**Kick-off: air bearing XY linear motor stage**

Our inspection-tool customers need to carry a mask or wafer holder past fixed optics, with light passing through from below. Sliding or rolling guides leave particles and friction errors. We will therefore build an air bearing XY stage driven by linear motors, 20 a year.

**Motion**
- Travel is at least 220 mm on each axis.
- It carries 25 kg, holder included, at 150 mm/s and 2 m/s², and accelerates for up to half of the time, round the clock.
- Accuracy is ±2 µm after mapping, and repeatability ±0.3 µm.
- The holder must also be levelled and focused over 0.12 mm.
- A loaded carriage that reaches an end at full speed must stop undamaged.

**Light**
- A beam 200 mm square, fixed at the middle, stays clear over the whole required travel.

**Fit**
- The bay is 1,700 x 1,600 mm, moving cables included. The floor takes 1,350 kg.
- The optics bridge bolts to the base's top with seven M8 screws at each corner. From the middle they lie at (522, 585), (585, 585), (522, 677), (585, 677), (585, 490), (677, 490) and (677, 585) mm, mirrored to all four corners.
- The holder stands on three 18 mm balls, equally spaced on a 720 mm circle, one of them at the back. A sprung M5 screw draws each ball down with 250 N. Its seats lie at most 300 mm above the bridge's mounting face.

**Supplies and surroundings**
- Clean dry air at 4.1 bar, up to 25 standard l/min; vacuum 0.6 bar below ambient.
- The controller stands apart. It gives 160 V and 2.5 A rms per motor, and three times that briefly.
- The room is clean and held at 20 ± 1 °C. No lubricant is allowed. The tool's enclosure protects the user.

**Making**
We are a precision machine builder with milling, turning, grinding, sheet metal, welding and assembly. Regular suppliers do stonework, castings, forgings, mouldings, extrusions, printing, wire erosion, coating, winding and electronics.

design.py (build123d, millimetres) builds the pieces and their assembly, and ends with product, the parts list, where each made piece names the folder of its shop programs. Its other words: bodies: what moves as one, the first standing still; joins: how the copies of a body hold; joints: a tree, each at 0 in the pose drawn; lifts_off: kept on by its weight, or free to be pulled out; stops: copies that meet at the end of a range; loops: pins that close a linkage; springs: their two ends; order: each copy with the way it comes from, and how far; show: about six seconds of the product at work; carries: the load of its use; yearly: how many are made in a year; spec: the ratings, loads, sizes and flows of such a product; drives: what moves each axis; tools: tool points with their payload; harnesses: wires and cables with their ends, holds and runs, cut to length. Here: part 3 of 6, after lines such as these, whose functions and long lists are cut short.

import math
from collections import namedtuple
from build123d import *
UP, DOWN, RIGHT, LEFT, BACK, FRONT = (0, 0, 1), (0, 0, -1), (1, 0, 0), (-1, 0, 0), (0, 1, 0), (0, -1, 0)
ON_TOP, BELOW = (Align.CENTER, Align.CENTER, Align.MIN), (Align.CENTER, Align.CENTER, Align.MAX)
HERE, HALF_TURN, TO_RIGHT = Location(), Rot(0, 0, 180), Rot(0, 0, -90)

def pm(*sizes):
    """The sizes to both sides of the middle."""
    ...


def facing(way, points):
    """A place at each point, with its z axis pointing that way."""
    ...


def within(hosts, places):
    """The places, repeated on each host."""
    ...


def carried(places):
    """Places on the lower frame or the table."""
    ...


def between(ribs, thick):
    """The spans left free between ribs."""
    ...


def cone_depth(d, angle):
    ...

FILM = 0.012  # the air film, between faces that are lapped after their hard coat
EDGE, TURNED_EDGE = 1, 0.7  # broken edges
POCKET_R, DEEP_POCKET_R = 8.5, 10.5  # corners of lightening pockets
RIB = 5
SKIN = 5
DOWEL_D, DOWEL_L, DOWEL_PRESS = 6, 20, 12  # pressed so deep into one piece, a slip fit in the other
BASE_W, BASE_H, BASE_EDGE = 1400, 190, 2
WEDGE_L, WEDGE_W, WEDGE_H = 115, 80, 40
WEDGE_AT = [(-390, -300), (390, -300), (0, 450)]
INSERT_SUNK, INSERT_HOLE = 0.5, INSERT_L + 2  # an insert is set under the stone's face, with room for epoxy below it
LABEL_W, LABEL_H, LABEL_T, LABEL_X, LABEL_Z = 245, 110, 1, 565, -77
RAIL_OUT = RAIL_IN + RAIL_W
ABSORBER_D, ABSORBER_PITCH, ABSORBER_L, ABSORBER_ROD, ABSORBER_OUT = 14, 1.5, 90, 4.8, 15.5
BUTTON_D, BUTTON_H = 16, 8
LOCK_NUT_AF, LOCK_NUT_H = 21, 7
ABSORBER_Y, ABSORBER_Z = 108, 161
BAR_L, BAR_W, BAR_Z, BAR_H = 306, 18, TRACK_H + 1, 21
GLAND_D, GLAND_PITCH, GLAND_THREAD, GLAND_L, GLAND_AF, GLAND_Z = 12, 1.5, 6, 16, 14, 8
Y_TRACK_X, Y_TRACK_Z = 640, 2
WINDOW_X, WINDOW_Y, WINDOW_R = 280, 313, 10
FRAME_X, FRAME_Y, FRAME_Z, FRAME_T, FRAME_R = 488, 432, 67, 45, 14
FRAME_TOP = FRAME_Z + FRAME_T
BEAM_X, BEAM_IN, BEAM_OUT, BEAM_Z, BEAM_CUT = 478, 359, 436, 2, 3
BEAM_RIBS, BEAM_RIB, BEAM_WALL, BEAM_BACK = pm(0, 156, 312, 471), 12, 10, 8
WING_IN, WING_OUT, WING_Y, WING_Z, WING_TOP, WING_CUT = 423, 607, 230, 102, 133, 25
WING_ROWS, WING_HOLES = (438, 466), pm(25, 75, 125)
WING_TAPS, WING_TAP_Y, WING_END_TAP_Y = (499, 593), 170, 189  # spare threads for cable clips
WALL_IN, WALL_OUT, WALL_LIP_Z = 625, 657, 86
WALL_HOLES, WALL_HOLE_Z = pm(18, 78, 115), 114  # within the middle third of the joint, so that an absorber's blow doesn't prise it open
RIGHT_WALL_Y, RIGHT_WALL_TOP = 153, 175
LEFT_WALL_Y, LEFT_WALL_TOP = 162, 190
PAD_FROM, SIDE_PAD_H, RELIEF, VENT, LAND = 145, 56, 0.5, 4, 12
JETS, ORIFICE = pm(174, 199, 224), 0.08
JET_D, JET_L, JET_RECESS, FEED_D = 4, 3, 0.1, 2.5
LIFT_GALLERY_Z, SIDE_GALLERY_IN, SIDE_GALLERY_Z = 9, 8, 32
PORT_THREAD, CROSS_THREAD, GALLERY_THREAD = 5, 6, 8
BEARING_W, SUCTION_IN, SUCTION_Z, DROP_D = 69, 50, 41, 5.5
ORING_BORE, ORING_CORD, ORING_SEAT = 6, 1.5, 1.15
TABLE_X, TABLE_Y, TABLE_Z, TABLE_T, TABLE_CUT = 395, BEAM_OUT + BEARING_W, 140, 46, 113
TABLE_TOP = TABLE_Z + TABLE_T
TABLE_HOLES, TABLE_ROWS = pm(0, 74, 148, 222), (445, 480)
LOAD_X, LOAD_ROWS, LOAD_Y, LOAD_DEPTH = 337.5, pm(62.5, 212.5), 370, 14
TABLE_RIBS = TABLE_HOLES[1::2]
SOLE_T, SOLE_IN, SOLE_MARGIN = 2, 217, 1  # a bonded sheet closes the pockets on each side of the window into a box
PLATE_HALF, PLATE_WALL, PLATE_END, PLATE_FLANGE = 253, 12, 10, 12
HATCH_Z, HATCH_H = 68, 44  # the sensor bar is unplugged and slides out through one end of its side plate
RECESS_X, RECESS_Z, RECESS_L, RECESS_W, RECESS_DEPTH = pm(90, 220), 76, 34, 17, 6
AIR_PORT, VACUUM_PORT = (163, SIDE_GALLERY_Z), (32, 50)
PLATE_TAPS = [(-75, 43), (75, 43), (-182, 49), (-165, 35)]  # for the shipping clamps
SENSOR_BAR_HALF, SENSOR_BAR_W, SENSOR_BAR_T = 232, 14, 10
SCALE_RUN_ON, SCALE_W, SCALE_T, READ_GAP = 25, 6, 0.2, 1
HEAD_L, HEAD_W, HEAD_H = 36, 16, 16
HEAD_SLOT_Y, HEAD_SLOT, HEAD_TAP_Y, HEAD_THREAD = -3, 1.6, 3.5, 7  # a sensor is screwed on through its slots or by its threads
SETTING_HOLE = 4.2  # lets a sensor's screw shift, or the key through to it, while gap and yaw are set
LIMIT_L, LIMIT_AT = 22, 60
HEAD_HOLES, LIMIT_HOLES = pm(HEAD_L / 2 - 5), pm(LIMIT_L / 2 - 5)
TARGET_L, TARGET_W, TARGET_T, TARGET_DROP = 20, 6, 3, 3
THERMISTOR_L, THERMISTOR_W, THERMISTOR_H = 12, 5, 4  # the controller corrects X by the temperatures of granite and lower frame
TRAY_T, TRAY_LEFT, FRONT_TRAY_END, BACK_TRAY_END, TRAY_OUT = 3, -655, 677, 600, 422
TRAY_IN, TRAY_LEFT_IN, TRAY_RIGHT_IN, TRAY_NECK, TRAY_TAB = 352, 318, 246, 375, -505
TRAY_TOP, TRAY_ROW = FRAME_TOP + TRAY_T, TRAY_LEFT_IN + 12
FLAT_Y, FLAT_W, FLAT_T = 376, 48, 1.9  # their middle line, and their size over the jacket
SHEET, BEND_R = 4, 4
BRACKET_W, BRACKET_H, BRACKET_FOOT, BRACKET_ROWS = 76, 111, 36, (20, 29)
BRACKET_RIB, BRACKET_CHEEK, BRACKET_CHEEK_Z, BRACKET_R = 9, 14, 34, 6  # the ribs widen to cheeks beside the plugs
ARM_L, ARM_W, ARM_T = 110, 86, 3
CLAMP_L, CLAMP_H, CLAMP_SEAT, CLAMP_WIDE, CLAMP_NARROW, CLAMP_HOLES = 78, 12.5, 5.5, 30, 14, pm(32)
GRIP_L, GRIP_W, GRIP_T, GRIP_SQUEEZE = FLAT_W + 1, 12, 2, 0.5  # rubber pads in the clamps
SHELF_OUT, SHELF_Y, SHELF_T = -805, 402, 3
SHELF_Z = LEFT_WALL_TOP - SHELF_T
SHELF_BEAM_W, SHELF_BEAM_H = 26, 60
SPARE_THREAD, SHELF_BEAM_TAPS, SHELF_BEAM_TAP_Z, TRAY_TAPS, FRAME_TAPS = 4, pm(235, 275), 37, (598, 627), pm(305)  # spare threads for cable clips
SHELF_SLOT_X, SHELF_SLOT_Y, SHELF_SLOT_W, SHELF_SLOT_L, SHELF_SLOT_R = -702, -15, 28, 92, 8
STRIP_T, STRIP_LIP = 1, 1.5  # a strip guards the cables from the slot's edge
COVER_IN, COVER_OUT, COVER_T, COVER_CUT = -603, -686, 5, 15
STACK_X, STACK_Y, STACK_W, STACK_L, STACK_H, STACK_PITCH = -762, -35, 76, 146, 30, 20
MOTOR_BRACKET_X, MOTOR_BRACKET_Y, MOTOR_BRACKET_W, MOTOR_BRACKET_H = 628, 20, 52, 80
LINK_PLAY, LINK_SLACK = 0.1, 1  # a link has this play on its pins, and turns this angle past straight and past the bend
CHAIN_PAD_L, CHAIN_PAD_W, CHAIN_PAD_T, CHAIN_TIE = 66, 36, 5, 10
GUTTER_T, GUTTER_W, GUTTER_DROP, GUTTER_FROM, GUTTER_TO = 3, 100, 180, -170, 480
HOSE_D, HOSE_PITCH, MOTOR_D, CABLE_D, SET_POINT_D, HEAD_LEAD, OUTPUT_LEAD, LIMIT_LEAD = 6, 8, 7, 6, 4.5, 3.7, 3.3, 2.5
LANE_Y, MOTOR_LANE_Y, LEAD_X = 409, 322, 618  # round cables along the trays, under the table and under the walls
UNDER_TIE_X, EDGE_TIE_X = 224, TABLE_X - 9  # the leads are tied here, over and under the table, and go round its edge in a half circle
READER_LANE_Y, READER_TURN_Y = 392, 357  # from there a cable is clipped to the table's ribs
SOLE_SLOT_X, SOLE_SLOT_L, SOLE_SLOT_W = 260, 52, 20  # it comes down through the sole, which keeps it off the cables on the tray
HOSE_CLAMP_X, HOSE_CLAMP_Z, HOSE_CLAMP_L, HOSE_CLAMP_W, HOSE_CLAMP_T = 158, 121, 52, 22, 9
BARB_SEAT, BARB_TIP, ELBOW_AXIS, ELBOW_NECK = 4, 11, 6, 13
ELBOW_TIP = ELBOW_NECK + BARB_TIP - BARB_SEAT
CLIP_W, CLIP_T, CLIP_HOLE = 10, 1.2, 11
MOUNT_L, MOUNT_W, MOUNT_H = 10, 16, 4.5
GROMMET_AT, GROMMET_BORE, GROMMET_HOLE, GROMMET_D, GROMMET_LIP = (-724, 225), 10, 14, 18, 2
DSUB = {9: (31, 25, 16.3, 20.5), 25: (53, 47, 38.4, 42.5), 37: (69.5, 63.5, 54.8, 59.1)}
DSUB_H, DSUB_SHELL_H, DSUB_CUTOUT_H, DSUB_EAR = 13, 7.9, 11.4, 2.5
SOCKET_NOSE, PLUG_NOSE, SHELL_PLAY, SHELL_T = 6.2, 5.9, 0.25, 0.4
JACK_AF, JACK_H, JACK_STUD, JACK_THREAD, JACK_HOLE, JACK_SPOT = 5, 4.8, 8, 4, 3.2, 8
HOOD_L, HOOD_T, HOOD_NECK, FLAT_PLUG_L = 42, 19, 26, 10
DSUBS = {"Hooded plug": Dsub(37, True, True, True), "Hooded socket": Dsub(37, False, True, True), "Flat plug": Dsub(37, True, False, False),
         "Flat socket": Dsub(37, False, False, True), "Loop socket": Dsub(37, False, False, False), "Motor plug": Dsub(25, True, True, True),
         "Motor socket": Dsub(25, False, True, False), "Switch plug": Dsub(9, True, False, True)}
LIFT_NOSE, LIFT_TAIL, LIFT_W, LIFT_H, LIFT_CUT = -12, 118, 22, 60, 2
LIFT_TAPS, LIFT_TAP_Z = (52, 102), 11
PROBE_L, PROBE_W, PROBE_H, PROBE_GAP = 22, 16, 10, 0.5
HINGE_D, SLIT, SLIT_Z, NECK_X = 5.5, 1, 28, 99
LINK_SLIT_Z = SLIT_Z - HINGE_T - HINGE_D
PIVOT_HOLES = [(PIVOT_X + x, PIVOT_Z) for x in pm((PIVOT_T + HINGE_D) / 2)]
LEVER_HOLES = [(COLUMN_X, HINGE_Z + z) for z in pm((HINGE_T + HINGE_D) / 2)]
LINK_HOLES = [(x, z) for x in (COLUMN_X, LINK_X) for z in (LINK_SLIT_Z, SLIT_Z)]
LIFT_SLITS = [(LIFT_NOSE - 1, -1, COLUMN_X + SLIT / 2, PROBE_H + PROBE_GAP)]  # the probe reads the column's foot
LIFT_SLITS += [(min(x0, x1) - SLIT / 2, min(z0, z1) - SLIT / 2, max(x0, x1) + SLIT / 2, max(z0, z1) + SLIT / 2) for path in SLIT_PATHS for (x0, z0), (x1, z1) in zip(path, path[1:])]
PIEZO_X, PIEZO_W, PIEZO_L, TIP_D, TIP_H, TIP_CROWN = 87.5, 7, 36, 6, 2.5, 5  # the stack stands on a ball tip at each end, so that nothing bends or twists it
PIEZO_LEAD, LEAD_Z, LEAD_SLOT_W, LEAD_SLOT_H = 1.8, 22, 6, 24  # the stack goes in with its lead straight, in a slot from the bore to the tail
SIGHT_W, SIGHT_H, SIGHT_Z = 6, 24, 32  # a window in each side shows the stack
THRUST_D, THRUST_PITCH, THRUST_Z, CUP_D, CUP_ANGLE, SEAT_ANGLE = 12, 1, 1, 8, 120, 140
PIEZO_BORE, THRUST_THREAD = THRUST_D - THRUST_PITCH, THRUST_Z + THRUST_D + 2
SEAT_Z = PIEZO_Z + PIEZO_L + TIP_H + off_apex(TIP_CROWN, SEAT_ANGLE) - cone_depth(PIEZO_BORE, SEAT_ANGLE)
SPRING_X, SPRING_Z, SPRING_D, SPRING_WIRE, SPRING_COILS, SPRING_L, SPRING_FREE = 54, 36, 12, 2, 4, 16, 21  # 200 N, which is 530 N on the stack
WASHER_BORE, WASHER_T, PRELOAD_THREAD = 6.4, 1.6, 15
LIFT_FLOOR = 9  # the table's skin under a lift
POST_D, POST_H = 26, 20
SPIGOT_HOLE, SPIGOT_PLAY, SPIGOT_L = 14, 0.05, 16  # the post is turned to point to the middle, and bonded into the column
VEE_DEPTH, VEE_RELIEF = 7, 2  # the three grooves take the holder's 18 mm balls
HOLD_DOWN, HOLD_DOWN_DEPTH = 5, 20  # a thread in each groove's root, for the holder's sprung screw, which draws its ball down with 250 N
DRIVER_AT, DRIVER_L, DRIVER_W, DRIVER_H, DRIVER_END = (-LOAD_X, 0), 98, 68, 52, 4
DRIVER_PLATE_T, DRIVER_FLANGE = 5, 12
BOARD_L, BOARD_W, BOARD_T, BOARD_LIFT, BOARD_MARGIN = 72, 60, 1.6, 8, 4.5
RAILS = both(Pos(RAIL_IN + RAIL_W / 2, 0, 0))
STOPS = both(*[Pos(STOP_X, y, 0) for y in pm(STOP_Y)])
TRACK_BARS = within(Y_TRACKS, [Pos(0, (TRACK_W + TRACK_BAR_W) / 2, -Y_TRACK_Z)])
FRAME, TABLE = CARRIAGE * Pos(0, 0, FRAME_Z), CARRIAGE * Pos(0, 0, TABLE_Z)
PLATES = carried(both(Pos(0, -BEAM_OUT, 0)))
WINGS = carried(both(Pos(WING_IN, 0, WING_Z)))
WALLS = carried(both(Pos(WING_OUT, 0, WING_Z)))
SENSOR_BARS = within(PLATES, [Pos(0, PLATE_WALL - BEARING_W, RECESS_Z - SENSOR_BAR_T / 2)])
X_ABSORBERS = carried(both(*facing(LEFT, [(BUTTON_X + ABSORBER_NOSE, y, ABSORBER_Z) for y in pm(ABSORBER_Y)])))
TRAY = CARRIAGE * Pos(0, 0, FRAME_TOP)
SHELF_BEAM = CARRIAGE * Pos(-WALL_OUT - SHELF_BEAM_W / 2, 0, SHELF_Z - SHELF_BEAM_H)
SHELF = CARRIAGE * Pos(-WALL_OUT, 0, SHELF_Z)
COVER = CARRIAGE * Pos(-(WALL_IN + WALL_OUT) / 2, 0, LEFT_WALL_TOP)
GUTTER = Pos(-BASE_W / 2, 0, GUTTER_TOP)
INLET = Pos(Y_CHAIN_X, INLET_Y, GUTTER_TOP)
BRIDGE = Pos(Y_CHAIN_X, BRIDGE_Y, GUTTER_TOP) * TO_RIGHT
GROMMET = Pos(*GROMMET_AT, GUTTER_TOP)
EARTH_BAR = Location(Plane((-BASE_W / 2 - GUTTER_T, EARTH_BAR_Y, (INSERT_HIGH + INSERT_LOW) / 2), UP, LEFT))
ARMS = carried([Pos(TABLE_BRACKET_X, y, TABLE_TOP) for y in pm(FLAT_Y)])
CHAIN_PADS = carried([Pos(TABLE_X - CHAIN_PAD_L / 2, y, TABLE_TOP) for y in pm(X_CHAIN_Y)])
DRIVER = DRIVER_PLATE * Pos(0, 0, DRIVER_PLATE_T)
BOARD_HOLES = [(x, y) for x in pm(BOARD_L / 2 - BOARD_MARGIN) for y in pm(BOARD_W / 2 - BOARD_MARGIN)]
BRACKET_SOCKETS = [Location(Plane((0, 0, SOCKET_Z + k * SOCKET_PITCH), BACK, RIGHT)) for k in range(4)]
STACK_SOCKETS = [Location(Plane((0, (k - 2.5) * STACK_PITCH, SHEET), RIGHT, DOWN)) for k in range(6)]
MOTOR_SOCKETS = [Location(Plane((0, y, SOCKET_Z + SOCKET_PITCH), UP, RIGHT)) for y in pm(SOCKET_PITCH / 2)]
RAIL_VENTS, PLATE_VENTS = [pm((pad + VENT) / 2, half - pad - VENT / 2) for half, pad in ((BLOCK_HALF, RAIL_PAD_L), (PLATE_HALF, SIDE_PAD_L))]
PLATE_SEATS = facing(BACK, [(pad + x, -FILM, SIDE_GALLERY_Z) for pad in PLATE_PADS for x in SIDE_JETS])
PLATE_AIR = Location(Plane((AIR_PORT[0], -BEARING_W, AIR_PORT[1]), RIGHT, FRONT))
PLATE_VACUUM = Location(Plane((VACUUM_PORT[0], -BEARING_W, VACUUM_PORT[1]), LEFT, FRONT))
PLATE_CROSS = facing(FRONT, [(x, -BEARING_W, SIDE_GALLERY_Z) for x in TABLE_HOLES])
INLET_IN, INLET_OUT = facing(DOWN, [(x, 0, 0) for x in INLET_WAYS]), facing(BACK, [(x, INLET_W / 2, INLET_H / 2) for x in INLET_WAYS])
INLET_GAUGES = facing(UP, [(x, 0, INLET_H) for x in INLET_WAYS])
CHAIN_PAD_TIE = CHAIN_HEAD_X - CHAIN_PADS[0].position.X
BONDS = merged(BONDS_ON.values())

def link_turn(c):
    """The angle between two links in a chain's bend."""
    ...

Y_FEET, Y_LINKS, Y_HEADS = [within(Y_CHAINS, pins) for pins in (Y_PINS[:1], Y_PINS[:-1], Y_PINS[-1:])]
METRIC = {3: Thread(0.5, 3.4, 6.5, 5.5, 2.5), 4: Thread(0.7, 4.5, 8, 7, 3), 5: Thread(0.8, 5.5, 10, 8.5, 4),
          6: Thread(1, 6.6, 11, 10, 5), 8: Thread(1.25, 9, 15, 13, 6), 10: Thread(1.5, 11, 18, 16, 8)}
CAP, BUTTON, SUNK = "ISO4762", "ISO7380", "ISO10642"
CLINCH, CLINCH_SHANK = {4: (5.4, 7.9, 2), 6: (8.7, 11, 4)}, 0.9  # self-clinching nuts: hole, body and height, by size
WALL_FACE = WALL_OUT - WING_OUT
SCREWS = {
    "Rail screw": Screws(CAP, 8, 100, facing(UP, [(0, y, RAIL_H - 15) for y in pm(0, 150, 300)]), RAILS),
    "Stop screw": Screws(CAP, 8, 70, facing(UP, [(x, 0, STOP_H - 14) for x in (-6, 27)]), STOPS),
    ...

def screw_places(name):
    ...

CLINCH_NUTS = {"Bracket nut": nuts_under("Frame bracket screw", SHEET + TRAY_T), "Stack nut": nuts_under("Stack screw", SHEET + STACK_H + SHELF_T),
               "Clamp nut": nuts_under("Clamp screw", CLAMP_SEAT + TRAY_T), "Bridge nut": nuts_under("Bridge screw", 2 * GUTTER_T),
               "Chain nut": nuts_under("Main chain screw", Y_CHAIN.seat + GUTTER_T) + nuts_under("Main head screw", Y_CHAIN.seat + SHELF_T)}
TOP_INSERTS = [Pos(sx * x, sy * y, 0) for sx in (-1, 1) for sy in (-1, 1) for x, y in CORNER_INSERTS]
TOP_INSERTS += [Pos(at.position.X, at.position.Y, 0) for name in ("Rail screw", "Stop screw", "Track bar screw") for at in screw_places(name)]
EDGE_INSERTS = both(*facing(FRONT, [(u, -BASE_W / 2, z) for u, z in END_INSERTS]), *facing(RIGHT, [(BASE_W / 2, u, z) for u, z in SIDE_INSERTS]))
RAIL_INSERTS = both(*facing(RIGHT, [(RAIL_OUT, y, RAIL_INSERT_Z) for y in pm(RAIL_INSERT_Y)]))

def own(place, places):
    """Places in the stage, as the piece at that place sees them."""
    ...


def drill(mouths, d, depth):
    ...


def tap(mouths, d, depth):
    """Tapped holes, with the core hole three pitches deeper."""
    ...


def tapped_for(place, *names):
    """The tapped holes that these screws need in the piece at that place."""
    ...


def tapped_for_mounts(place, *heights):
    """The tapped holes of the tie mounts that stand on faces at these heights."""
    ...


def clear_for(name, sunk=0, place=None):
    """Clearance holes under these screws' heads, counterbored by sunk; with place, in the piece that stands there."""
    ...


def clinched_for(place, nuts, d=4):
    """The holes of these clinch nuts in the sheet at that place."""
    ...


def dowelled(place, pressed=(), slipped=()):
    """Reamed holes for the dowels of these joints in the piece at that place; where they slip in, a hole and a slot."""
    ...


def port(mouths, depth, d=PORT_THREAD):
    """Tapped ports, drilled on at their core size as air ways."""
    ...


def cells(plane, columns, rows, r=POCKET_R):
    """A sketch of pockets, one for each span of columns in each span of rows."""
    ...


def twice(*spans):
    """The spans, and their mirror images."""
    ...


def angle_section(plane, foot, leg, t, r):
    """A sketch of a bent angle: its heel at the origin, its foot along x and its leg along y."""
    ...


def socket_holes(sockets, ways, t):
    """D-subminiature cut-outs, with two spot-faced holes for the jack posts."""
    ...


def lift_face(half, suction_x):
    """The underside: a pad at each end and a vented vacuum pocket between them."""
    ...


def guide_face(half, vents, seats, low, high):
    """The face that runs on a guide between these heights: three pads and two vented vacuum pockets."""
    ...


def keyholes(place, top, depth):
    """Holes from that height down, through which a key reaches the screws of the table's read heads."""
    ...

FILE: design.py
def make_wing():
    width, thick, step = WING_OUT - WING_IN, WING_TOP - WING_Z, FRAME_X + 1 - WING_IN
    with BuildPart() as wing:
        with BuildSketch() as plan:
            Rectangle(width, 2 * WING_Y, align=(Align.MIN, Align.CENTER))
            chamfer(plan.vertices().group_by(Axis.X)[0], WING_CUT)
        extrude(amount=thick)
        chamfer(wing.edges().group_by(Axis.Z)[-1], EDGE)
        Box(step, 2 * WING_Y, FRAME_TOP - WING_Z, align=(Align.MIN, Align.CENTER, Align.MIN), mode=Mode.SUBTRACT)
        for columns, rows in (([(step + RIB, RAIL_OUT - WING_IN)], between(pm(0, 140), RIB)),  # lightening
                              ([(RIB, step - RIB)], between(WING_HOLES, BEAM_RIB + 3)),
                              ([(WING_CUT, width - RIB)], twice((140 + RIB / 2, WING_Y - RIB)))):
            extrude(cells(Plane.XY, columns, rows), thick - SKIN, mode=Mode.SUBTRACT)
        clear_for("Short wing screw", sunk=7)
        clear_for("Long wing screw", sunk=7)
        tap(facing(UP, [(x - WING_IN, y, thick) for x in WING_TAPS for y in pm(WING_TAP_Y)]), SPARE_THREAD, SKIN)
        tap(facing(RIGHT, [(width, y, WALL_HOLE_Z - WING_Z) for y in pm(WING_END_TAP_Y)]), SPARE_THREAD, RIB)
        clear_for("Wing sensor screw", sunk=7, place=WINGS[0])
        drill(own(WINGS[0], screw_places("Wing sensor screw")), SETTING_HOLE, thick)
        tapped_for(WINGS[0], "Wall screw")
        dowelled(WINGS[0], slipped=["wing"])
    return wing.part


def end_wall(half, top):
    """Stands on the wing's end, holds two absorbers, and carries a coil bar behind its lip."""
    lip = Y_TRACK_X + BAR_W / 2
    section = [(WING_OUT, WING_Z), (lip, WING_Z), (lip, WALL_LIP_Z), (WALL_OUT, WALL_LIP_Z), (WALL_OUT, top), (WALL_IN, top), (WALL_IN, WING_TOP), (WING_OUT, WING_TOP)]
    with BuildSketch(Plane.XZ) as sketch:
        Polygon(*[(x - WING_OUT, z - WING_Z) for x, z in section], align=None)
    extrude(sketch.sketch, half, both=True)
    drill(facing(RIGHT, [(WALL_FACE, y, ABSORBER_Z - WING_Z) for y in pm(ABSORBER_Y)]), ABSORBER_D, WALL_FACE)
    clear_for("Wall screw", sunk=10)
    clear_for("Coil screw", sunk=4.5)


def make_right_wall():
    with BuildPart() as wall:
        end_wall(RIGHT_WALL_Y, RIGHT_WALL_TOP)
        pocket = cells(Plane.YZ.offset(WALL_IN - WING_OUT), [pm(ABSORBER_Y - 16)], [(WING_TOP + 1 - WING_Z, RIGHT_WALL_TOP - 12 - WING_Z)])
        extrude(pocket, WALL_OUT - WALL_IN - SKIN, mode=Mode.SUBTRACT)
        tapped_for(WALLS[0], "Motor bracket screw", "Mount screw")
    return wall.part


def make_left_wall():
    with BuildPart() as wall:
        end_wall(LEFT_WALL_Y, LEFT_WALL_TOP)
        pockets = cells(Plane.YZ.offset(WALL_FACE), [pm(42), *twice((58, ABSORBER_Y - 13), (ABSORBER_Y + 13, LEFT_WALL_Y - 18))], [(20, LEFT_WALL_TOP - 14 - WING_Z)])
        extrude(pockets, SKIN + WALL_IN - WALL_OUT, mode=Mode.SUBTRACT)
        tapped_for(WALLS[1], "Shelf beam screw", "Cover screw", "Mount screw")
    return wall.part


def tray(side, end, left_corners):
    outline = [*left_corners, (-TRAY_NECK, TRAY_LEFT_IN), (-TRAY_NECK, TRAY_IN), (TRAY_NECK, TRAY_IN), (TRAY_NECK, TRAY_RIGHT_IN),
               (end, TRAY_RIGHT_IN), (end, TRAY_OUT), (TRAY_LEFT, TRAY_OUT)]
    with BuildPart() as sheet:
        with BuildSketch() as plan:
            Polygon(*[(x, side * y) for x, y in outline[::side]], align=None)
            fillet(plan.vertices(), 4)
        extrude(amount=TRAY_T)
        tap(facing(UP, [(x, -TRAY_ROW, TRAY_T) for x in TRAY_TAPS]), SPARE_THREAD, TRAY_T)
        clear_for("Tray screw")
        clear_for("Chain screw", place=TRAY)
        clear_for("Loop clamp screw", place=TRAY)
        tapped_for(TRAY, "Mount screw")
        clinched_for(TRAY, CLINCH_NUTS["Bracket nut"] + CLINCH_NUTS["Clamp nut"])
    return sheet.part


def make_front_tray():
    return tray(-1, FRONT_TRAY_END, [(TRAY_LEFT, TRAY_RIGHT_IN), (TRAY_TAB, TRAY_RIGHT_IN), (TRAY_TAB, TRAY_LEFT_IN)])


def make_back_tray():
    return tray(1, BACK_TRAY_END, [(TRAY_LEFT, TRAY_LEFT_IN)])


def make_shelf_beam():
    with BuildPart() as beam:
        Box(SHELF_BEAM_W, 2 * SHELF_Y, SHELF_BEAM_H, align=ON_TOP)
        pockets = cells(Plane.YZ.offset(-SHELF_BEAM_W / 2), between(pm(0, LEFT_WALL_Y, SHELF_Y - RIB / 2), RIB), [(RIB, SHELF_BEAM_H - 8)])
        extrude(pockets, SHELF_BEAM_W - SKIN, mode=Mode.SUBTRACT)
        drill(own(SHELF_BEAM, X_ABSORBERS[2:]), ABSORBER_D + 2, ABSORBER_L)
        tap(facing(RIGHT, [(SHELF_BEAM_W / 2, y, SHELF_BEAM_TAP_Z) for y in SHELF_BEAM_TAPS]), SPARE_THREAD, SKIN)
        clear_for("Shelf beam screw")
        tapped_for(SHELF_BEAM, "Shelf screw", "Mount screw")
    return beam.part


def make_shelf():
    with BuildPart() as shelf:
        with BuildSketch():
            RectangleRounded(-SHELF_OUT - WALL_OUT, 2 * SHELF_Y, 2, align=(Align.MAX, Align.CENTER))
            with Locations((SHELF_SLOT_X + WALL_OUT, SHELF_SLOT_Y)):
                RectangleRounded(SHELF_SLOT_W, SHELF_SLOT_L, SHELF_SLOT_R, mode=Mode.SUBTRACT)
        extrude(amount=SHELF_T)
        clear_for("Shelf screw")
        tapped_for_mounts(SHELF, SHELF_Z, LEFT_WALL_TOP)
        clinched_for(SHELF, CLINCH_NUTS["Stack nut"] + CLINCH_NUTS["Clamp nut"])
        clinched_for(SHELF, CLINCH_NUTS["Chain nut"], 6)
    return shelf.part


def make_wall_cover():
    with BuildPart() as cover:
        with BuildSketch() as plan:
            with Locations((COVER_OUT - COVER.position.X, 0)):
                Rectangle(COVER_IN - COVER_OUT, 2 * LEFT_WALL_Y, align=(Align.MIN, Align.CENTER))
            chamfer(plan.vertices().group_by(Axis.X)[-1], COVER_CUT)
        extrude(amount=COVER_T)
        clear_for("Cover screw")
        tapped_for(COVER, "Mount screw")
    return cover.part


def make_connector_plate():
    with BuildPart() as plate:
        with BuildSketch():
            RectangleRounded(STACK_W, STACK_L, 4)
        extrude(amount=SHEET)
        socket_holes(STACK_SOCKETS, 37, SHEET)
        clear_for("Stack screw")
    return plate.part


def make_connector_bracket():
    with BuildPart() as bracket:
        with BuildSketch(Plane.XZ):
            Polygon((0, 0), (BRACKET_FOOT, 0), (BRACKET_FOOT, SHEET), (BRACKET_RIB, SHEET), (BRACKET_RIB, BRACKET_CHEEK_Z), (BRACKET_CHEEK, BRACKET_CHEEK_Z),
                    (BRACKET_CHEEK, BRACKET_H), (0, BRACKET_H), align=None)
        extrude(amount=BRACKET_W / 2 + SHEET, both=True)
        extrude(cells(Plane.YZ.offset(SHEET), [pm(BRACKET_W / 2)], [(SHEET, 2 * BRACKET_H)], BRACKET_R), BRACKET_FOOT, mode=Mode.SUBTRACT)
        socket_holes(BRACKET_SOCKETS, 37, SHEET)
        clear_for("Table bracket screw")
    return bracket.part


def make_motor_bracket():
    with BuildPart() as bracket:
        extrude(angle_section(Plane.XZ, BRACKET_FOOT, MOTOR_BRACKET_H, SHEET, BEND_R), MOTOR_BRACKET_W / 2, both=True)
        socket_holes(MOTOR_SOCKETS, 25, SHEET)
        clear_for("Motor bracket screw")
    return bracket.part


def cable_clamp(width):
    with BuildPart() as clamp:
        Box(width, CLAMP_L, CLAMP_H, align=ON_TOP)
        chamfer(clamp.edges().group_by(Axis.Z)[-1], EDGE)
        Box(width, FLAT_W + 3, 3 * FLAT_T + GRIP_T - GRIP_SQUEEZE, align=ON_TOP, mode=Mode.SUBTRACT)
        clear_for("Clamp screw", sunk=CLAMP_H - CLAMP_SEAT)
    return clamp.part


def make_wide_clamp():
    return cable_clamp(CLAMP_WIDE)


def make_narrow_clamp():
    return cable_clamp(CLAMP_NARROW)


def make_clamp_pad():
    with BuildPart() as pad:
        with BuildSketch():
            RectangleRounded(GRIP_W, GRIP_L, 1)
        extrude(amount=GRIP_T)
    return pad.part


# Table
def make_table():
    load_holes = [(x, y, TABLE_T) for x in pm(LOAD_X) for y in LOAD_ROWS] + [(0, -LOAD_Y, TABLE_T)]
    inner, outer, near, far = WINDOW_X + RIB, TABLE_X - RIB, WINDOW_Y + RIB, TABLE_Y - RIB
    corner, slant = TABLE_HOLES[-1] + 7, TABLE_CUT - 3
    end_cells, side_cells = between(pm(*TABLE_RIBS, corner - 7), 11), between(pm(*LOAD_ROWS, ABSORBER_Y, MOTOR_LANE_Y), 12)
    with BuildPart() as table:
        with BuildSketch() as plan:
            Rectangle(2 * TABLE_X, 2 * TABLE_Y)
            chamfer(plan.vertices(), TABLE_CUT)
            RectangleRounded(2 * WINDOW_X, 2 * WINDOW_Y, WINDOW_R, mode=Mode.SUBTRACT)
        extrude(amount=TABLE_T)
        chamfer(table.edges().group_by(Axis.Z)[-1], EDGE)
        for columns, rows in ((between(TABLE_HOLES, 14), twice((BEAM_OUT, far))),  # lightening
                              (end_cells, twice((near, BEAM_OUT - RIB))),
                              (twice((inner, outer)), side_cells)):
            extrude(cells(Plane.XY, columns, rows), TABLE_T - SKIN, mode=Mode.SUBTRACT)
        for columns, rows in ((end_cells[2:3], [(near, BEAM_OUT - RIB)]), (twice((inner, outer)), side_cells[1:3])):
            extrude(cells(Plane.XY.offset(TABLE_T - LIFT_FLOOR), columns, rows), LIFT_FLOOR - SKIN)
        with BuildSketch() as corners:
            Polygon((corner, MOTOR_LANE_Y + 6), (outer, MOTOR_LANE_Y + 6), (outer, far - slant), (outer - slant, far), (corner, far), align=None)
            fillet(corners.vertices(), POCKET_R)
            mirror(about=Plane.YZ)
            mirror(about=Plane.XZ)
        extrude(amount=TABLE_T - SKIN, dir=UP, mode=Mode.SUBTRACT)
        clear_for("Table screw", sunk=7)
        tap(facing(UP, load_holes), 6, LOAD_DEPTH)  # M6 for fixtures
        keyholes(TABLE, TABLE_TOP, SKIN)
        tapped_for(TABLE, "Hanger screw", "Table bracket screw", "Chain pad screw", "Lift screw", "Probe screw", "Driver plate screw", "Board screw", "Clip screw", "Bonding screw")
        tapped_for_mounts(TABLE, TABLE_Z, TABLE_TOP)
        dowelled(TABLE, slipped=["plate"])
    return table.part


def make_table_sole():
    inner, outer, near, far = WINDOW_X + SOLE_MARGIN, TABLE_X - SOLE_MARGIN, WINDOW_Y + SOLE_MARGIN, BEAM_OUT - SOLE_MARGIN
    slant = TABLE_Y - TABLE_CUT - SOLE_MARGIN
    half = [(outer, slant), (outer + slant - far, far), (SOLE_IN, far), (SOLE_IN, near), (inner, near)]
    with BuildPart() as sole:
        with BuildSketch() as plan:
            Polygon(*half, *[(x, -y) for x, y in half[::-1]], align=None)
            with Locations(*[(x, y) for x in (UNDER_TIE_X, EDGE_TIE_X) for y in pm(MOTOR_LANE_Y)]):  # round the tie mounts
                Rectangle(MOUNT_W + 3, MOUNT_W + 3, mode=Mode.SUBTRACT)
            fillet(plan.vertices(), 3)
            with Locations((SOLE_SLOT_X, READER_LANE_Y)):
                SlotOverall(SOLE_SLOT_L, SOLE_SLOT_W, mode=Mode.SUBTRACT)
        extrude(amount=SOLE_T)
    return sole.part


def make_side_plate():
    with BuildPart() as plate:
        with Locations((0, -FILM, FILM)):
            Box(2 * PLATE_HALF, BEARING_W - FILM, TABLE_Z - FILM, align=(Align.CENTER, Align.MAX, Align.MIN))
        pocket = cells(Plane.XZ, [pm(PLATE_HALF - PLATE_END)], [(SIDE_PAD_H, TABLE_Z - PLATE_FLANGE)])  # room for the read head
        extrude(pocket, BEARING_W - PLATE_WALL, mode=Mode.SUBTRACT)
        with Locations((-PLATE_HALF, 0, HATCH_Z)):
            Box(2 * PLATE_END, BEARING_W - PLATE_WALL, HATCH_H, align=(Align.MIN, Align.MAX, Align.MIN), mode=Mode.SUBTRACT)
        with Locations((0, 0, SIDE_PAD_H)):
            Box(2 * PLATE_HALF, 2 * RELIEF, TABLE_Z, align=ON_TOP, mode=Mode.SUBTRACT)
        lift_face(PLATE_HALF, VACUUM_PORT[0])
        guide_face(PLATE_HALF, PLATE_VENTS, PLATE_SEATS, BEAM_Z, SIDE_PAD_H)
        keyholes(PLATES[0], TABLE_Z, PLATE_FLANGE)
        with BuildSketch(Plane.XZ.offset(BEARING_W)):
            with Locations(*[(x, RECESS_Z) for x in RECESS_X]):
                SlotOverall(RECESS_L, RECESS_W)
        extrude(amount=-RECESS_DEPTH, mode=Mode.SUBTRACT)
        with BuildSketch(Plane.XZ.offset(BEARING_W)):  # the slots set the home position
            with Locations(*[(x, RECESS_Z) for x in RECESS_X]):
                SlotCenterToCenter(RECESS_L - RECESS_W, METRIC[5].clear)
        extrude(amount=-PLATE_WALL, mode=Mode.SUBTRACT)
        port(PLATE_CROSS, BEARING_W - SIDE_GALLERY_IN - 1, CROSS_THREAD)
        port([PLATE_AIR], BEARING_W - SIDE_GALLERY_IN - 1)
        drill(facing(DOWN, [(x, -BEARING_W / 2, 0) for x in pm(JETS[-1])]), FEED_D, SIDE_GALLERY_Z)  # these link the two galleries
        port([PLATE_VACUUM], BEARING_W - SUCTION_IN + DROP_D)
        tap(facing(FRONT, [(x, -BEARING_W, z) for x, z in PLATE_TAPS]), 6, 10)
        tapped_for(PLATES[0], "Table screw", "Hose clamp screw", "Clip screw")
        dowelled(PLATES[0], ["plate"])
    return plate.part


def make_sensor_bar():
    reach, x0, x1 = BEARING_W - PLATE_WALL - 1, -HEAD_L / 2 - 4, LIMIT_AT + LIMIT_L / 2 + 4
    with BuildPart() as bar:
        with BuildSketch() as plan:
            Rectangle(2 * SENSOR_BAR_HALF, SENSOR_BAR_W, align=(Align.CENTER, Align.MIN))
            with Locations((x0, 0)):
                Rectangle(x1 - x0, reach, align=(Align.MIN, Align.MIN))
            fillet(plan.vertices().group_by(Axis.Y)[1].filter_by_position(Axis.X, x0, x1), POCKET_R)
        extrude(amount=SENSOR_BAR_T)
        tapped_for(SENSOR_BARS[0], "Sensor bar screw", "Head screw", "Limit screw", "Mount screw")
        tapped_for(SENSOR_BARS[1], "Mount screw")
    return bar.part


def make_cable_arm():
    with BuildPart() as arm:
        with BuildSketch():
            RectangleRounded(ARM_L, ARM_W, 3, align=(Align.MIN, Align.CENTER))
        extrude(amount=ARM_T)
        clear_for("Table bracket screw", place=ARMS[0])
        clinched_for(ARMS[0], CLINCH_NUTS["Clamp nut"])
    return arm.part

def make_chain_pad():
    with BuildPart() as pad:
        with BuildSketch():
            RectangleRounded(CHAIN_PAD_L, CHAIN_PAD_W, 3)
            with Locations(*[(CHAIN_PAD_TIE, y) for y in pm(9)]):  # a tie goes round the bridge between these slots
                SlotOverall(7, 4, mode=Mode.SUBTRACT)
        extrude(amount=CHAIN_PAD_T)
        with Locations((CHAIN_PAD_TIE, 0)):
            Box(6, CHAIN_PAD_W, 2, align=ON_TOP, mode=Mode.SUBTRACT)
        clear_for("Chain pad screw")
        tapped_for(CHAIN_PADS[0], "Chain head screw")
    return pad.part


def make_hose_clamp():
    with BuildPart() as clamp:
        with BuildSketch():
            RectangleRounded(HOSE_CLAMP_L, HOSE_CLAMP_W, 3)
        extrude(amount=HOSE_CLAMP_T)
        with Locations(*[(x, 0) for x in pm(HOSE_PITCH / 2)]):
            Box(HOSE_D + GRIP_SQUEEZE, HOSE_CLAMP_W, HOSE_D - GRIP_SQUEEZE, align=ON_TOP, mode=Mode.SUBTRACT)
        clear_for("Hose clamp screw", sunk=4)
    return clamp.part


def lift_block():
    """A lift's body before it is slit."""
    with BuildPart() as body:
        with BuildSketch() as plan:
            with Locations((LIFT_NOSE, 0)):
                Rectangle(LIFT_TAIL - LIFT_NOSE, LIFT_W, align=(Align.MIN, Align.CENTER))
            chamfer(plan.vertices(), LIFT_CUT)
        extrude(amount=LIFT_H)
        with BuildSketch(Plane.XZ):
            with Locations(*PIVOT_HOLES, *LEVER_HOLES, *LINK_HOLES):
                Circle(HINGE_D / 2)
            with Locations((PIEZO_X, SIGHT_Z)):
                SlotOverall(SIGHT_H, SIGHT_W, rotation=90)
        extrude(amount=LIFT_W, both=True, mode=Mode.SUBTRACT)
        with Locations((PIEZO_X, 0, 0)):
            Box(LIFT_TAIL - PIEZO_X, LEAD_SLOT_W, LEAD_SLOT_H, align=(Align.MIN, Align.CENTER, Align.MIN), mode=Mode.SUBTRACT)
        tap([mouth for side in (-1, 1) for mouth in facing((0, side, 0), [(x, side * LIFT_W / 2, LIFT_TAP_Z) for x in LIFT_TAPS])], SCREWS["Mount screw"].d, 5)
        for d, depth in ((THRUST_D, THRUST_THREAD), (PIEZO_BORE, SEAT_Z)):
            drill(facing(DOWN, [(PIEZO_X, 0, 0)]), d, depth)
        with Locations((PIEZO_X, 0, SEAT_Z)):
            Cone(PIEZO_BORE / 2, 0, cone_depth(PIEZO_BORE, SEAT_ANGLE), align=ON_TOP, mode=Mode.SUBTRACT)
        drill([Pos(SPRING_X, 0, LIFT_H)], SPRING_D + 1, LIFT_H - SPRING_Z)
        drill([Pos(SPRING_X, 0, LIFT_H)], METRIC[6].clear, LIFT_H - LINK_SLIT_Z + 1)
        tap([Pos(SPRING_X, 0, LINK_SLIT_Z)], 6, PRELOAD_THREAD)
        clear_for("Lift screw", sunk=LIFT_H)
        drill([Pos(0, 0, LIFT_H)], SPIGOT_HOLE, SPIGOT_L + 2)
    return body.part


def make_lift_body():
    """Foot, lever, link and column in one piece, parted by slits up to the hinges. The stack stands on a screw in the foot and pushes the lever up against the spring."""
    block = lift_block()
    with BuildPart() as body:
        add(block)
        with BuildSketch(Plane.XZ):
            for x0, z0, x1, z1 in LIFT_SLITS:
                with Locations((x0, z0)):
                    Rectangle(x1 - x0, z1 - z0, align=Align.MIN)
        extrude(amount=LIFT_W, both=True, mode=Mode.SUBTRACT)
    return body.part


def make_lift_post():
    with BuildPart() as post:
        Cylinder(POST_D / 2, POST_H, align=ON_TOP)
        chamfer(post.edges().filter_by(GeomType.CIRCLE), TURNED_EDGE)
        Cylinder((SPIGOT_HOLE - SPIGOT_PLAY) / 2, SPIGOT_L, align=BELOW)
        chamfer(post.edges().group_by(Axis.Z)[0], TURNED_EDGE)
        with BuildSketch(Plane.YZ):
            with Locations((0, POST_H)):
                RegularPolygon(VEE_DEPTH, 4)
                SlotCenterToCenter(2 * VEE_DEPTH, VEE_RELIEF, rotation=90)
        extrude(amount=POST_D, both=True, mode=Mode.SUBTRACT)
        tap([Pos(0, 0, POST_H)], HOLD_DOWN, HOLD_DOWN_DEPTH)
    return post.part


def ring(d, bore, height):
    with BuildPart() as part:
        with BuildSketch():
            Circle(d / 2)
            Circle(bore / 2, mode=Mode.SUBTRACT)
        extrude(amount=height)
    return part.part


def make_preload_spring():
    return ring(SPRING_D, SPRING_D - 2 * SPRING_WIRE, SPRING_L)


def make_driver_plate():
    with BuildPart() as plate:
        with BuildSketch():
            RectangleRounded(DRIVER_L + 2 * DRIVER_END, DRIVER_W + 2 * DRIVER_FLANGE, 3)
        extrude(amount=DRIVER_PLATE_T)
        clear_for("Driver plate screw")
        clear_for("Driver screw")
    return plate.part


def make_sensor_board():
    with BuildPart() as board:
        with BuildSketch():
            RectangleRounded(BOARD_L, BOARD_W, 2)
            with Locations(*BOARD_HOLES):
                Circle(1.6, mode=Mode.SUBTRACT)
        extrude(amount=BOARD_T)
    return board.part


# Bought pieces
def hexagon(af, z=0):
    with BuildSketch(Plane.XY.offset(z)) as sketch:
        RegularPolygon(af / 2, 6, major_radius=False)
    return sketch.sketch


def make_screw(name):
    kind, d, length = SCREWS[name][:3]
    tip, head = 0.6 * METRIC[d].pitch, METRIC[d].head / 2
    dome = min(0.95 * d, head + 0.3)
    top = {CAP: [(d / 2, 0), (head, 0), (head, 0.9 * d), (0.9 * head, d)],
           BUTTON: [(d / 2, 0), (dome, 0), (dome, 0.08 * d), (0.9 * dome, 0.22 * d), (0.4 * d, 0.55 * d)],
           SUNK: [(d / 2, -0.62 * d), (1.12 * d, 0)]}[kind]
    with BuildPart() as screw:
        with BuildSketch(Plane.XZ):
            Polygon((0, -length), (d / 2 - tip, -length), (d / 2, tip - length), *top, (0, top[-1][1]), align=None)
        revolve(axis=Axis.Z)
        extrude(hexagon(METRIC[d].key if kind == CAP else 0.625 * d, top[-1][1]), -0.45 * d, mode=Mode.SUBTRACT)
    return screw.part


def make_plug(d):  # a set screw as long as it is thick
    with BuildPart() as plug:
        Cylinder(d / 2, d, align=BELOW)
        chamfer(plug.edges().group_by(Axis.Z)[0], d / 8)
        extrude(hexagon(d / 2), -0.4 * d, mode=Mode.SUBTRACT)
    return plug.part


def make_dowel(d=DOWEL_D, length=DOWEL_L):
    with BuildPart() as pin:
        Cylinder(d / 2, length, align=ON_TOP)
        chamfer(pin.edges().filter_by(GeomType.CIRCLE), d / 10)
    return pin.part


def make_clinch_nut(d=4):
    hole, body, height = CLINCH[d]
    with BuildPart() as nut:
        Cylinder(body / 2, height, align=ON_TOP)
        Cylinder(hole / 2, CLINCH_SHANK, align=BELOW)
        drill([Pos(0, 0, height)], d, height + CLINCH_SHANK)
    return nut.part


def make_lock_washer(d, thick):  # its teeth bite through the anodising
    with BuildPart() as washer:
        with BuildSketch():
            Circle(d)
            Circle(d / 2 + 0.1, mode=Mode.SUBTRACT)
            with PolarLocations(d, 3 * d):
                Rectangle(1.6, 0.4, mode=Mode.SUBTRACT)
        extrude(amount=thick)
    return washer.part


def make_grommet():
    with BuildPart() as grommet:
        with Locations((0, 0, GROMMET_LIP), (0, 0, -GUTTER_T)):
            Cylinder(GROMMET_D / 2, GROMMET_LIP, align=BELOW)
        Cylinder(GROMMET_HOLE / 2, GUTTER_T, align=BELOW)
        drill([Pos(0, 0, GROMMET_LIP)], GROMMET_BORE, GUTTER_T + 2 * GROMMET_LIP)
        fillet(grommet.edges().group_by(Axis.Z)[0] + grommet.edges().group_by(Axis.Z)[-1], 1)
    return grommet.part


def make_edge_strip():
    with BuildPart() as strip:
        for out, lip, mode in ((STRIP_LIP, STRIP_T, Mode.ADD), (2 * STRIP_LIP, 0, Mode.SUBTRACT), (0, 0, Mode.ADD), (-STRIP_T, STRIP_T, Mode.SUBTRACT)):
            with BuildSketch():
                RectangleRounded(SHELF_SLOT_W + 2 * out, SHELF_SLOT_L + 2 * out, SHELF_SLOT_R + out)
            extrude(amount=SHELF_T / 2 + lip, both=True, mode=mode)
    return strip.part


def make_cable_gland():
    with BuildPart() as gland:
        Cylinder(GLAND_D / 2, GLAND_THREAD, align=BELOW)
        Cylinder(GLAND_AF / 2 - 0.5, GLAND_L, align=ON_TOP)
        fillet(gland.edges().group_by(Axis.Z)[-1], 2)
        extrude(hexagon(GLAND_AF), 3)
        extrude(hexagon(GLAND_AF, 5), 6)
        drill([Pos(0, 0, GLAND_L)], MOTOR_D, GLAND_L + GLAND_THREAD)
    return gland.part


def make_restrictor():
    with BuildPart() as jet:
        Cylinder(JET_D / 2, JET_L, align=BELOW)
        drill([HERE], ORIFICE, JET_L)
        drill([Pos(0, 0, -0.5)], 1.5, JET_L)
    return jet.part


def make_o_ring():
    with BuildPart() as ring:
        Torus((ORING_BORE + ORING_CORD) / 2, ORING_CORD / 2)
    return ring.part


def barb(plane):
    """A hose tail for a 4 mm bore, standing on the plane."""
    with Locations(plane):
        Cylinder(1.9, BARB_TIP - BARB_SEAT, align=ON_TOP)
        with Locations((0, 0, BARB_TIP - BARB_SEAT)):
            Cone(2.4, 1.9, 3, align=BELOW)


def make_hose_barb(d):
    with BuildPart() as fitting:
        extrude(hexagon(d + 3), BARB_SEAT)
        Cylinder(d / 2, d - 1, align=BELOW)
        barb(Plane.XY.offset(BARB_SEAT))
        drill([Pos(0, 0, BARB_TIP)], FEED_D, BARB_TIP + d)
    return fitting.part


def make_hose_elbow():
    with BuildPart() as fitting:
        with BuildSketch():
            RectangleRounded(14, 14, 3)
        extrude(amount=2 * ELBOW_AXIS - 1)
        extrude(hexagon(9, 2 * ELBOW_AXIS - 1), 3)
        Cylinder(2.5, 4, align=BELOW)
        with Locations(*facing(RIGHT, [(0, 0, ELBOW_AXIS)])):
            Cylinder(4.5, ELBOW_NECK, align=ON_TOP)
        barb(Plane((ELBOW_NECK, 0, ELBOW_AXIS), z_dir=RIGHT))
        drill([Pos(0, 0, ELBOW_AXIS + 2)], FEED_D + 0.5, ELBOW_AXIS + 6)
        drill(facing(RIGHT, [(ELBOW_TIP, 0, ELBOW_AXIS)]), FEED_D, ELBOW_TIP)
    return fitting.part


def make_inlet_fitting():
    with BuildPart() as fitting:
        extrude(hexagon(12), 4)
        Cylinder(5.9, 16.5, align=ON_TOP)
        Cylinder(5, 19, align=ON_TOP)
        Cylinder(2.5, 4, align=BELOW)
        drill([Pos(0, 0, 19)], HOSE_D + 0.2, 17)
        drill([Pos(0, 0, 19)], FEED_D, 23)
    return fitting.part


def make_pressure_switch():
    with BuildPart() as switch:
        extrude(hexagon(14), 6)
        with Locations((0, 0, 6)):
            Cylinder(8, 30, align=ON_TOP)
        Cylinder(2.5, 4, align=BELOW)
        drill([HERE], FEED_D, 4)
    return switch.part


def make_hose_clip():
    r = HOSE_D / 2 + CLIP_T
    with BuildPart() as clip:
        with BuildSketch(Plane.XZ):
            Rectangle(CLIP_HOLE + 5, 2 * CLIP_T, align=(Align.MIN, Align.MIN))
            with Locations((0, r)):
                Circle(r)
                Circle(HOSE_D / 2, mode=Mode.SUBTRACT)
        extrude(amount=CLIP_W / 2, both=True)
        clear_for("Clip screw")
    return clip.part


def make_tie_mount():
    with BuildPart() as saddle:
        with BuildSketch():
            RectangleRounded(MOUNT_L, MOUNT_W, 2)
        extrude(amount=MOUNT_H)
        with Locations(*[(0, y, 0) for y in pm(MOUNT_W / 2 - 2)]):  # tunnels for the tie
            Box(4, 4, 1.5, align=ON_TOP, mode=Mode.SUBTRACT)
        clear_for("Mount screw", sunk=1.5)
    return saddle.part


def make_levelling_wedge():
    with BuildPart() as wedge:
        Box(WEDGE_L, WEDGE_W, WEDGE_H, align=ON_TOP)
        fillet(wedge.edges().filter_by(Axis.Z), 6)
        drill([Pos(0, 0, WEDGE_H)], 16, WEDGE_H)
        with BuildSketch(Plane.YZ.offset(-WEDGE_L / 2)):
            with Locations((0, WEDGE_H / 2)):
                RegularPolygon(8.5, 6, major_radius=False)
        extrude(amount=-10.2)
    return wedge.part


def make_absorber():
    with BuildPart() as body:
        Cylinder(ABSORBER_D / 2 - ABSORBER_PITCH, ABSORBER_L, align=BELOW)
        with Locations((0, 0, -3)):
            Cylinder(ABSORBER_D / 2, ABSORBER_L - 9, align=BELOW)
        with Locations(*[(0, y, -ABSORBER_L) for y in pm(ABSORBER_D / 2)]):  # spanner flats
            Box(ABSORBER_D, 4, 4, align=ON_TOP, mode=Mode.SUBTRACT)
        drill([HERE], ABSORBER_ROD + 0.2, 24)
    return body.part


def make_absorber_rod():
    with BuildPart() as rod:
        with Locations((0, 0, ABSORBER_OUT)):
            Cylinder(ABSORBER_ROD / 2, ABSORBER_OUT + 10, align=BELOW)
            Cylinder(BUTTON_D / 2, BUTTON_H, align=ON_TOP)
        chamfer(rod.edges().group_by(Axis.Z)[-1], 1.5)
    return rod.part


def make_lock_nut():
    with BuildPart() as nut:
        Cylinder(12.2, LOCK_NUT_H, align=ON_TOP)
        chamfer(nut.edges().filter_by(GeomType.CIRCLE), 1.3)
        extrude(hexagon(LOCK_NUT_AF), LOCK_NUT_H, mode=Mode.INTERSECT)
        drill([Pos(0, 0, LOCK_NUT_H)], ABSORBER_D, LOCK_NUT_H)
    return nut.part


def make_scale(travel):
    with BuildPart() as tape:
        Box(travel + 2 * SCALE_RUN_ON, SCALE_W, SCALE_T, align=ON_TOP)
    return tape.part


def make_limit_magnet():
    with BuildPart() as magnet:
        Box(TARGET_L, TARGET_W, TARGET_T, align=ON_TOP)
    return magnet.part


def make_temperature_sensor():
    with BuildPart() as case:
        Box(THERMISTOR_L, THERMISTOR_W, THERMISTOR_H, align=ON_TOP)
    return case.part


def sensor(length, holes):
    with BuildPart() as case:
        Box(length, HEAD_W, HEAD_H, align=ON_TOP)
        for width, depth in ((METRIC[3].clear, HEAD_H), (METRIC[3].bore, 3)):
            with BuildSketch(Plane.XY.offset(HEAD_H)):
                with Locations(*[(x, HEAD_SLOT_Y) for x in holes]):
                    SlotCenterToCenter(HEAD_SLOT, width, rotation=90)
            extrude(amount=-depth, mode=Mode.SUBTRACT)
        drill(facing(DOWN, [(x, HEAD_TAP_Y, 0) for x in holes]), 3, HEAD_THREAD)
    return case.part


def make_read_head():
    return sensor(HEAD_L, HEAD_HOLES)


def make_limit_switch():
    return sensor(LIMIT_L, LIMIT_HOLES)


def make_board_spacer():
    return ring(6, 3.3, BOARD_LIFT)


def make_stack_spacer():
    return ring(8, 4.3, STACK_H)


def make_preload_washer():
    return ring(SPRING_D, WASHER_BORE, WASHER_T)


def link_body(c, start, end, pinned=True, forked=True):
    """Two side plates and two cross bars. Inner cheeks with pins at the start snap into outer ones at the end, and the shoulders limit the turn both ways."""
    wall, cheek, pin = (c.w - c.inner_w) / 2, 0.4 * c.h, c.h / 6
    outer, inner = [c.h / 2 * math.tan(math.radians(angle / 2)) for angle in (LINK_SLACK, link_turn(c) + LINK_SLACK)]
    inside, outside = [pm(c.inner_w / 2 + part * wall) for part in (0.25, 0.75)]
    with BuildSketch(Plane.XZ) as side:
        Polygon((start + outer * pinned, -c.h / 2), (end - outer * forked, -c.h / 2), (end, 0), (end - inner * forked, c.h / 2), (start + inner * pinned, c.h / 2), (start, 0), align=None)
    extrude(side.sketch, c.w / 2, both=True)
    Box(4 * c.pitch, c.inner_w, c.inner_h, mode=Mode.SUBTRACT)
    for x, kept, freed, r, mode in [(start, inside, outside, pin, Mode.ADD)] * pinned + [(end, outside, inside, pin + LINK_PLAY / 2, Mode.SUBTRACT)] * forked:
        with Locations((x, 0, 0)):
            Box(0.55 * c.pitch, c.inner_w, 2 * c.h, mode=Mode.SUBTRACT)
        with Locations(*facing(BACK, [(x, y, 0) for y in kept])):
            Cylinder(cheek, wall / 2)
        with Locations(*facing(BACK, [(x, y, 0) for y in freed])):
            Cylinder(cheek + LINK_PLAY, wall / 2 + LINK_PLAY, mode=Mode.SUBTRACT)
        with Locations(*facing(BACK, [(x, y, 0) for y in pm((c.inner_w + wall) / 2)])):
            Cylinder(r, wall, mode=mode)


def make_chain_link(c):
    with BuildPart() as link:
        link_body(c, 0, c.pitch)
    return link.part


def make_chain_bracket(c, screw):
    seats = SCREWS[screw].seats
    x, _, floor = seats[0].position
    with BuildPart() as bracket:
        link_body(c, x - c.bracket / 2, x + c.bracket / 2, pinned=x > 0, forked=x < 0)
        with Locations((x, 0, -floor)):  # open over the screws
            Box(c.bracket, c.inner_w, c.h, mode=Mode.SUBTRACT)
        clear_for(screw, sunk=c.h)
    return bracket.part


def hood(ways, side, ears=0):
    """A die-cast hood from z = 0 to that side, narrowed by ears where screws pass."""
    half = DSUB[ways][0] / 2 - ears
    outline = [(half, 0), (half, 18), (HOOD_NECK / 2, HOOD_L - 6), (HOOD_NECK / 2, HOOD_L)]
    with BuildSketch(Plane.XZ) as sketch:
        Polygon(*([(x, side * z) for x, z in outline] + [(-x, side * z) for x, z in outline[::-1]])[::side], align=None)
    shell = extrude(sketch.sketch, HOOD_T / 2, both=True, mode=Mode.PRIVATE).solid()
    add(shell.chamfer(1.5, None, shell.edges().filter_by(Plane.XZ)))


def make_dsub(name):
    """The flange's mating side lies on z = 0; a fixed one's shell points up, a free one's down."""
    ways, pins, hooded, fixed = DSUBS[name]
    flange, spacing, shell, _ = DSUB[ways]
    ears, ahead = [Pos(x, 0, 0) for x in pm(spacing / 2)], 1 if fixed else -1
    with BuildPart() as connector:
        Box(flange, DSUB_H, JACK_STUD if fixed else DSUB_EAR, align=BELOW if fixed else ON_TOP)
        if hooded:
            hood(ways, -ahead, ears=0 if fixed else 6.25)
        else:
            Box(shell + 2, DSUB_H, FLAT_PLUG_L, align=BELOW if fixed else ON_TOP)
        for out, mode in [(SHELL_PLAY + SHELL_T, Mode.ADD), (SHELL_PLAY, Mode.SUBTRACT)] if pins else [(0, Mode.ADD)]:
            with BuildSketch():
                RectangleRounded(shell + 2 * out, DSUB_SHELL_H + 2 * out, 2.5 + out)
            extrude(amount=ahead * (PLUG_NOSE if pins else SOCKET_NOSE), mode=mode)
        if fixed:
            drill(ears, 3, JACK_STUD - 1)
        else:
            with Locations(*ears):
                Cylinder(1.5, JACK_THREAD - 0.5, align=BELOW)
                Cylinder(2.5, DSUB_EAR + 3, align=ON_TOP)
    return connector.part


def make_jack_post():
    with BuildPart() as post:
        extrude(Rot(0, 0, 90) * hexagon(JACK_AF), JACK_H)
        Cylinder(1.5, JACK_STUD, align=BELOW)
        drill([Pos(0, 0, JACK_H)], 3, JACK_THREAD)
    return post.part


def make_gap_probe():
    with BuildPart() as probe:
        with BuildSketch():
            RectangleRounded(PROBE_L, PROBE_W, 2)
        extrude(amount=PROBE_H)
        clear_for("Probe screw", sunk=PROBE_H)
    return probe.part


def make_thrust_screw():
    plug = make_plug(THRUST_D)
    with BuildPart() as screw:
        add(plug)
        with Locations((0, 0, -THRUST_D)):
            Cone(CUP_D / 2, 0, cone_depth(CUP_D, CUP_ANGLE), align=ON_TOP, mode=Mode.SUBTRACT)
    return screw.part


def make_piezo_stack():
    lower_tip = Rot(180, 0, 0) * make_piezo_tip()
    with BuildPart() as stack:
        Box(PIEZO_W, PIEZO_W, PIEZO_L, align=ON_TOP)
        add(lower_tip)
    return stack.part


def make_piezo_tip():
    with BuildPart() as tip:
        Cylinder(TIP_D / 2, TIP_H, align=ON_TOP)
        with Locations((0, 0, TIP_H - TIP_CROWN)):
            Sphere(TIP_CROWN, mode=Mode.INTERSECT)
    return tip.part


def make_driver_case():
    with BuildPart() as case:
        Box(DRIVER_L, DRIVER_W, DRIVER_H, align=ON_TOP)
        chamfer(case.edges().filter_by(Axis.X), EDGE)
        tapped_for(DRIVER, "Driver screw")
    return case.part


def make_driver_end():
    with BuildPart() as end:
        Box(DRIVER_END, DRIVER_W, DRIVER_H, align=ON_TOP)
        chamfer(end.edges().filter_by(Axis.X), EDGE)
    return end.part


# Every copy, in the order of its numbers: fixed ones first, then the lower frame's, then the table's
PLACES = {
    "Levelling wedge": [Pos(x, y, -BASE_H - WEDGE_H) * Rot(0, 0, 90 if y < 0 else -90) for x, y in WEDGE_AT],
    "Base": [HERE],
    "Top insert": within(TOP_INSERTS + RAIL_INSERTS, [Pos(0, 0, -INSERT_SUNK)]),
    "Side insert": within(EDGE_INSERTS, [Pos(0, 0, -INSERT_SUNK)]),
    "Name plate": [Location(Plane((LABEL_X, -BASE_W / 2, LABEL_Z), RIGHT, FRONT))],
    "Rail": RAILS,
    "Stop block": STOPS,
    "Track bar": TRACK_BARS,
    "Gutter": [GUTTER],
    "Cable bridge": [BRIDGE],
    "Earth bar": [EARTH_BAR],
    "Grommet": [GROMMET],
    "Edge strip": carried([Pos(SHELF_SLOT_X, SHELF_SLOT_Y, SHELF_Z + SHELF_T / 2)]),
    "Bonding washer": list(BONDS.values()),
    "Inlet block": [INLET],
    "Inlet fitting": within([INLET], INLET_IN),
    "Pressure switch": within([INLET], INLET_GAUGES),
    "Main chain foot": Y_FEET,
    "Main chain link": Y_LINKS,
    "Main chain head": Y_HEADS,
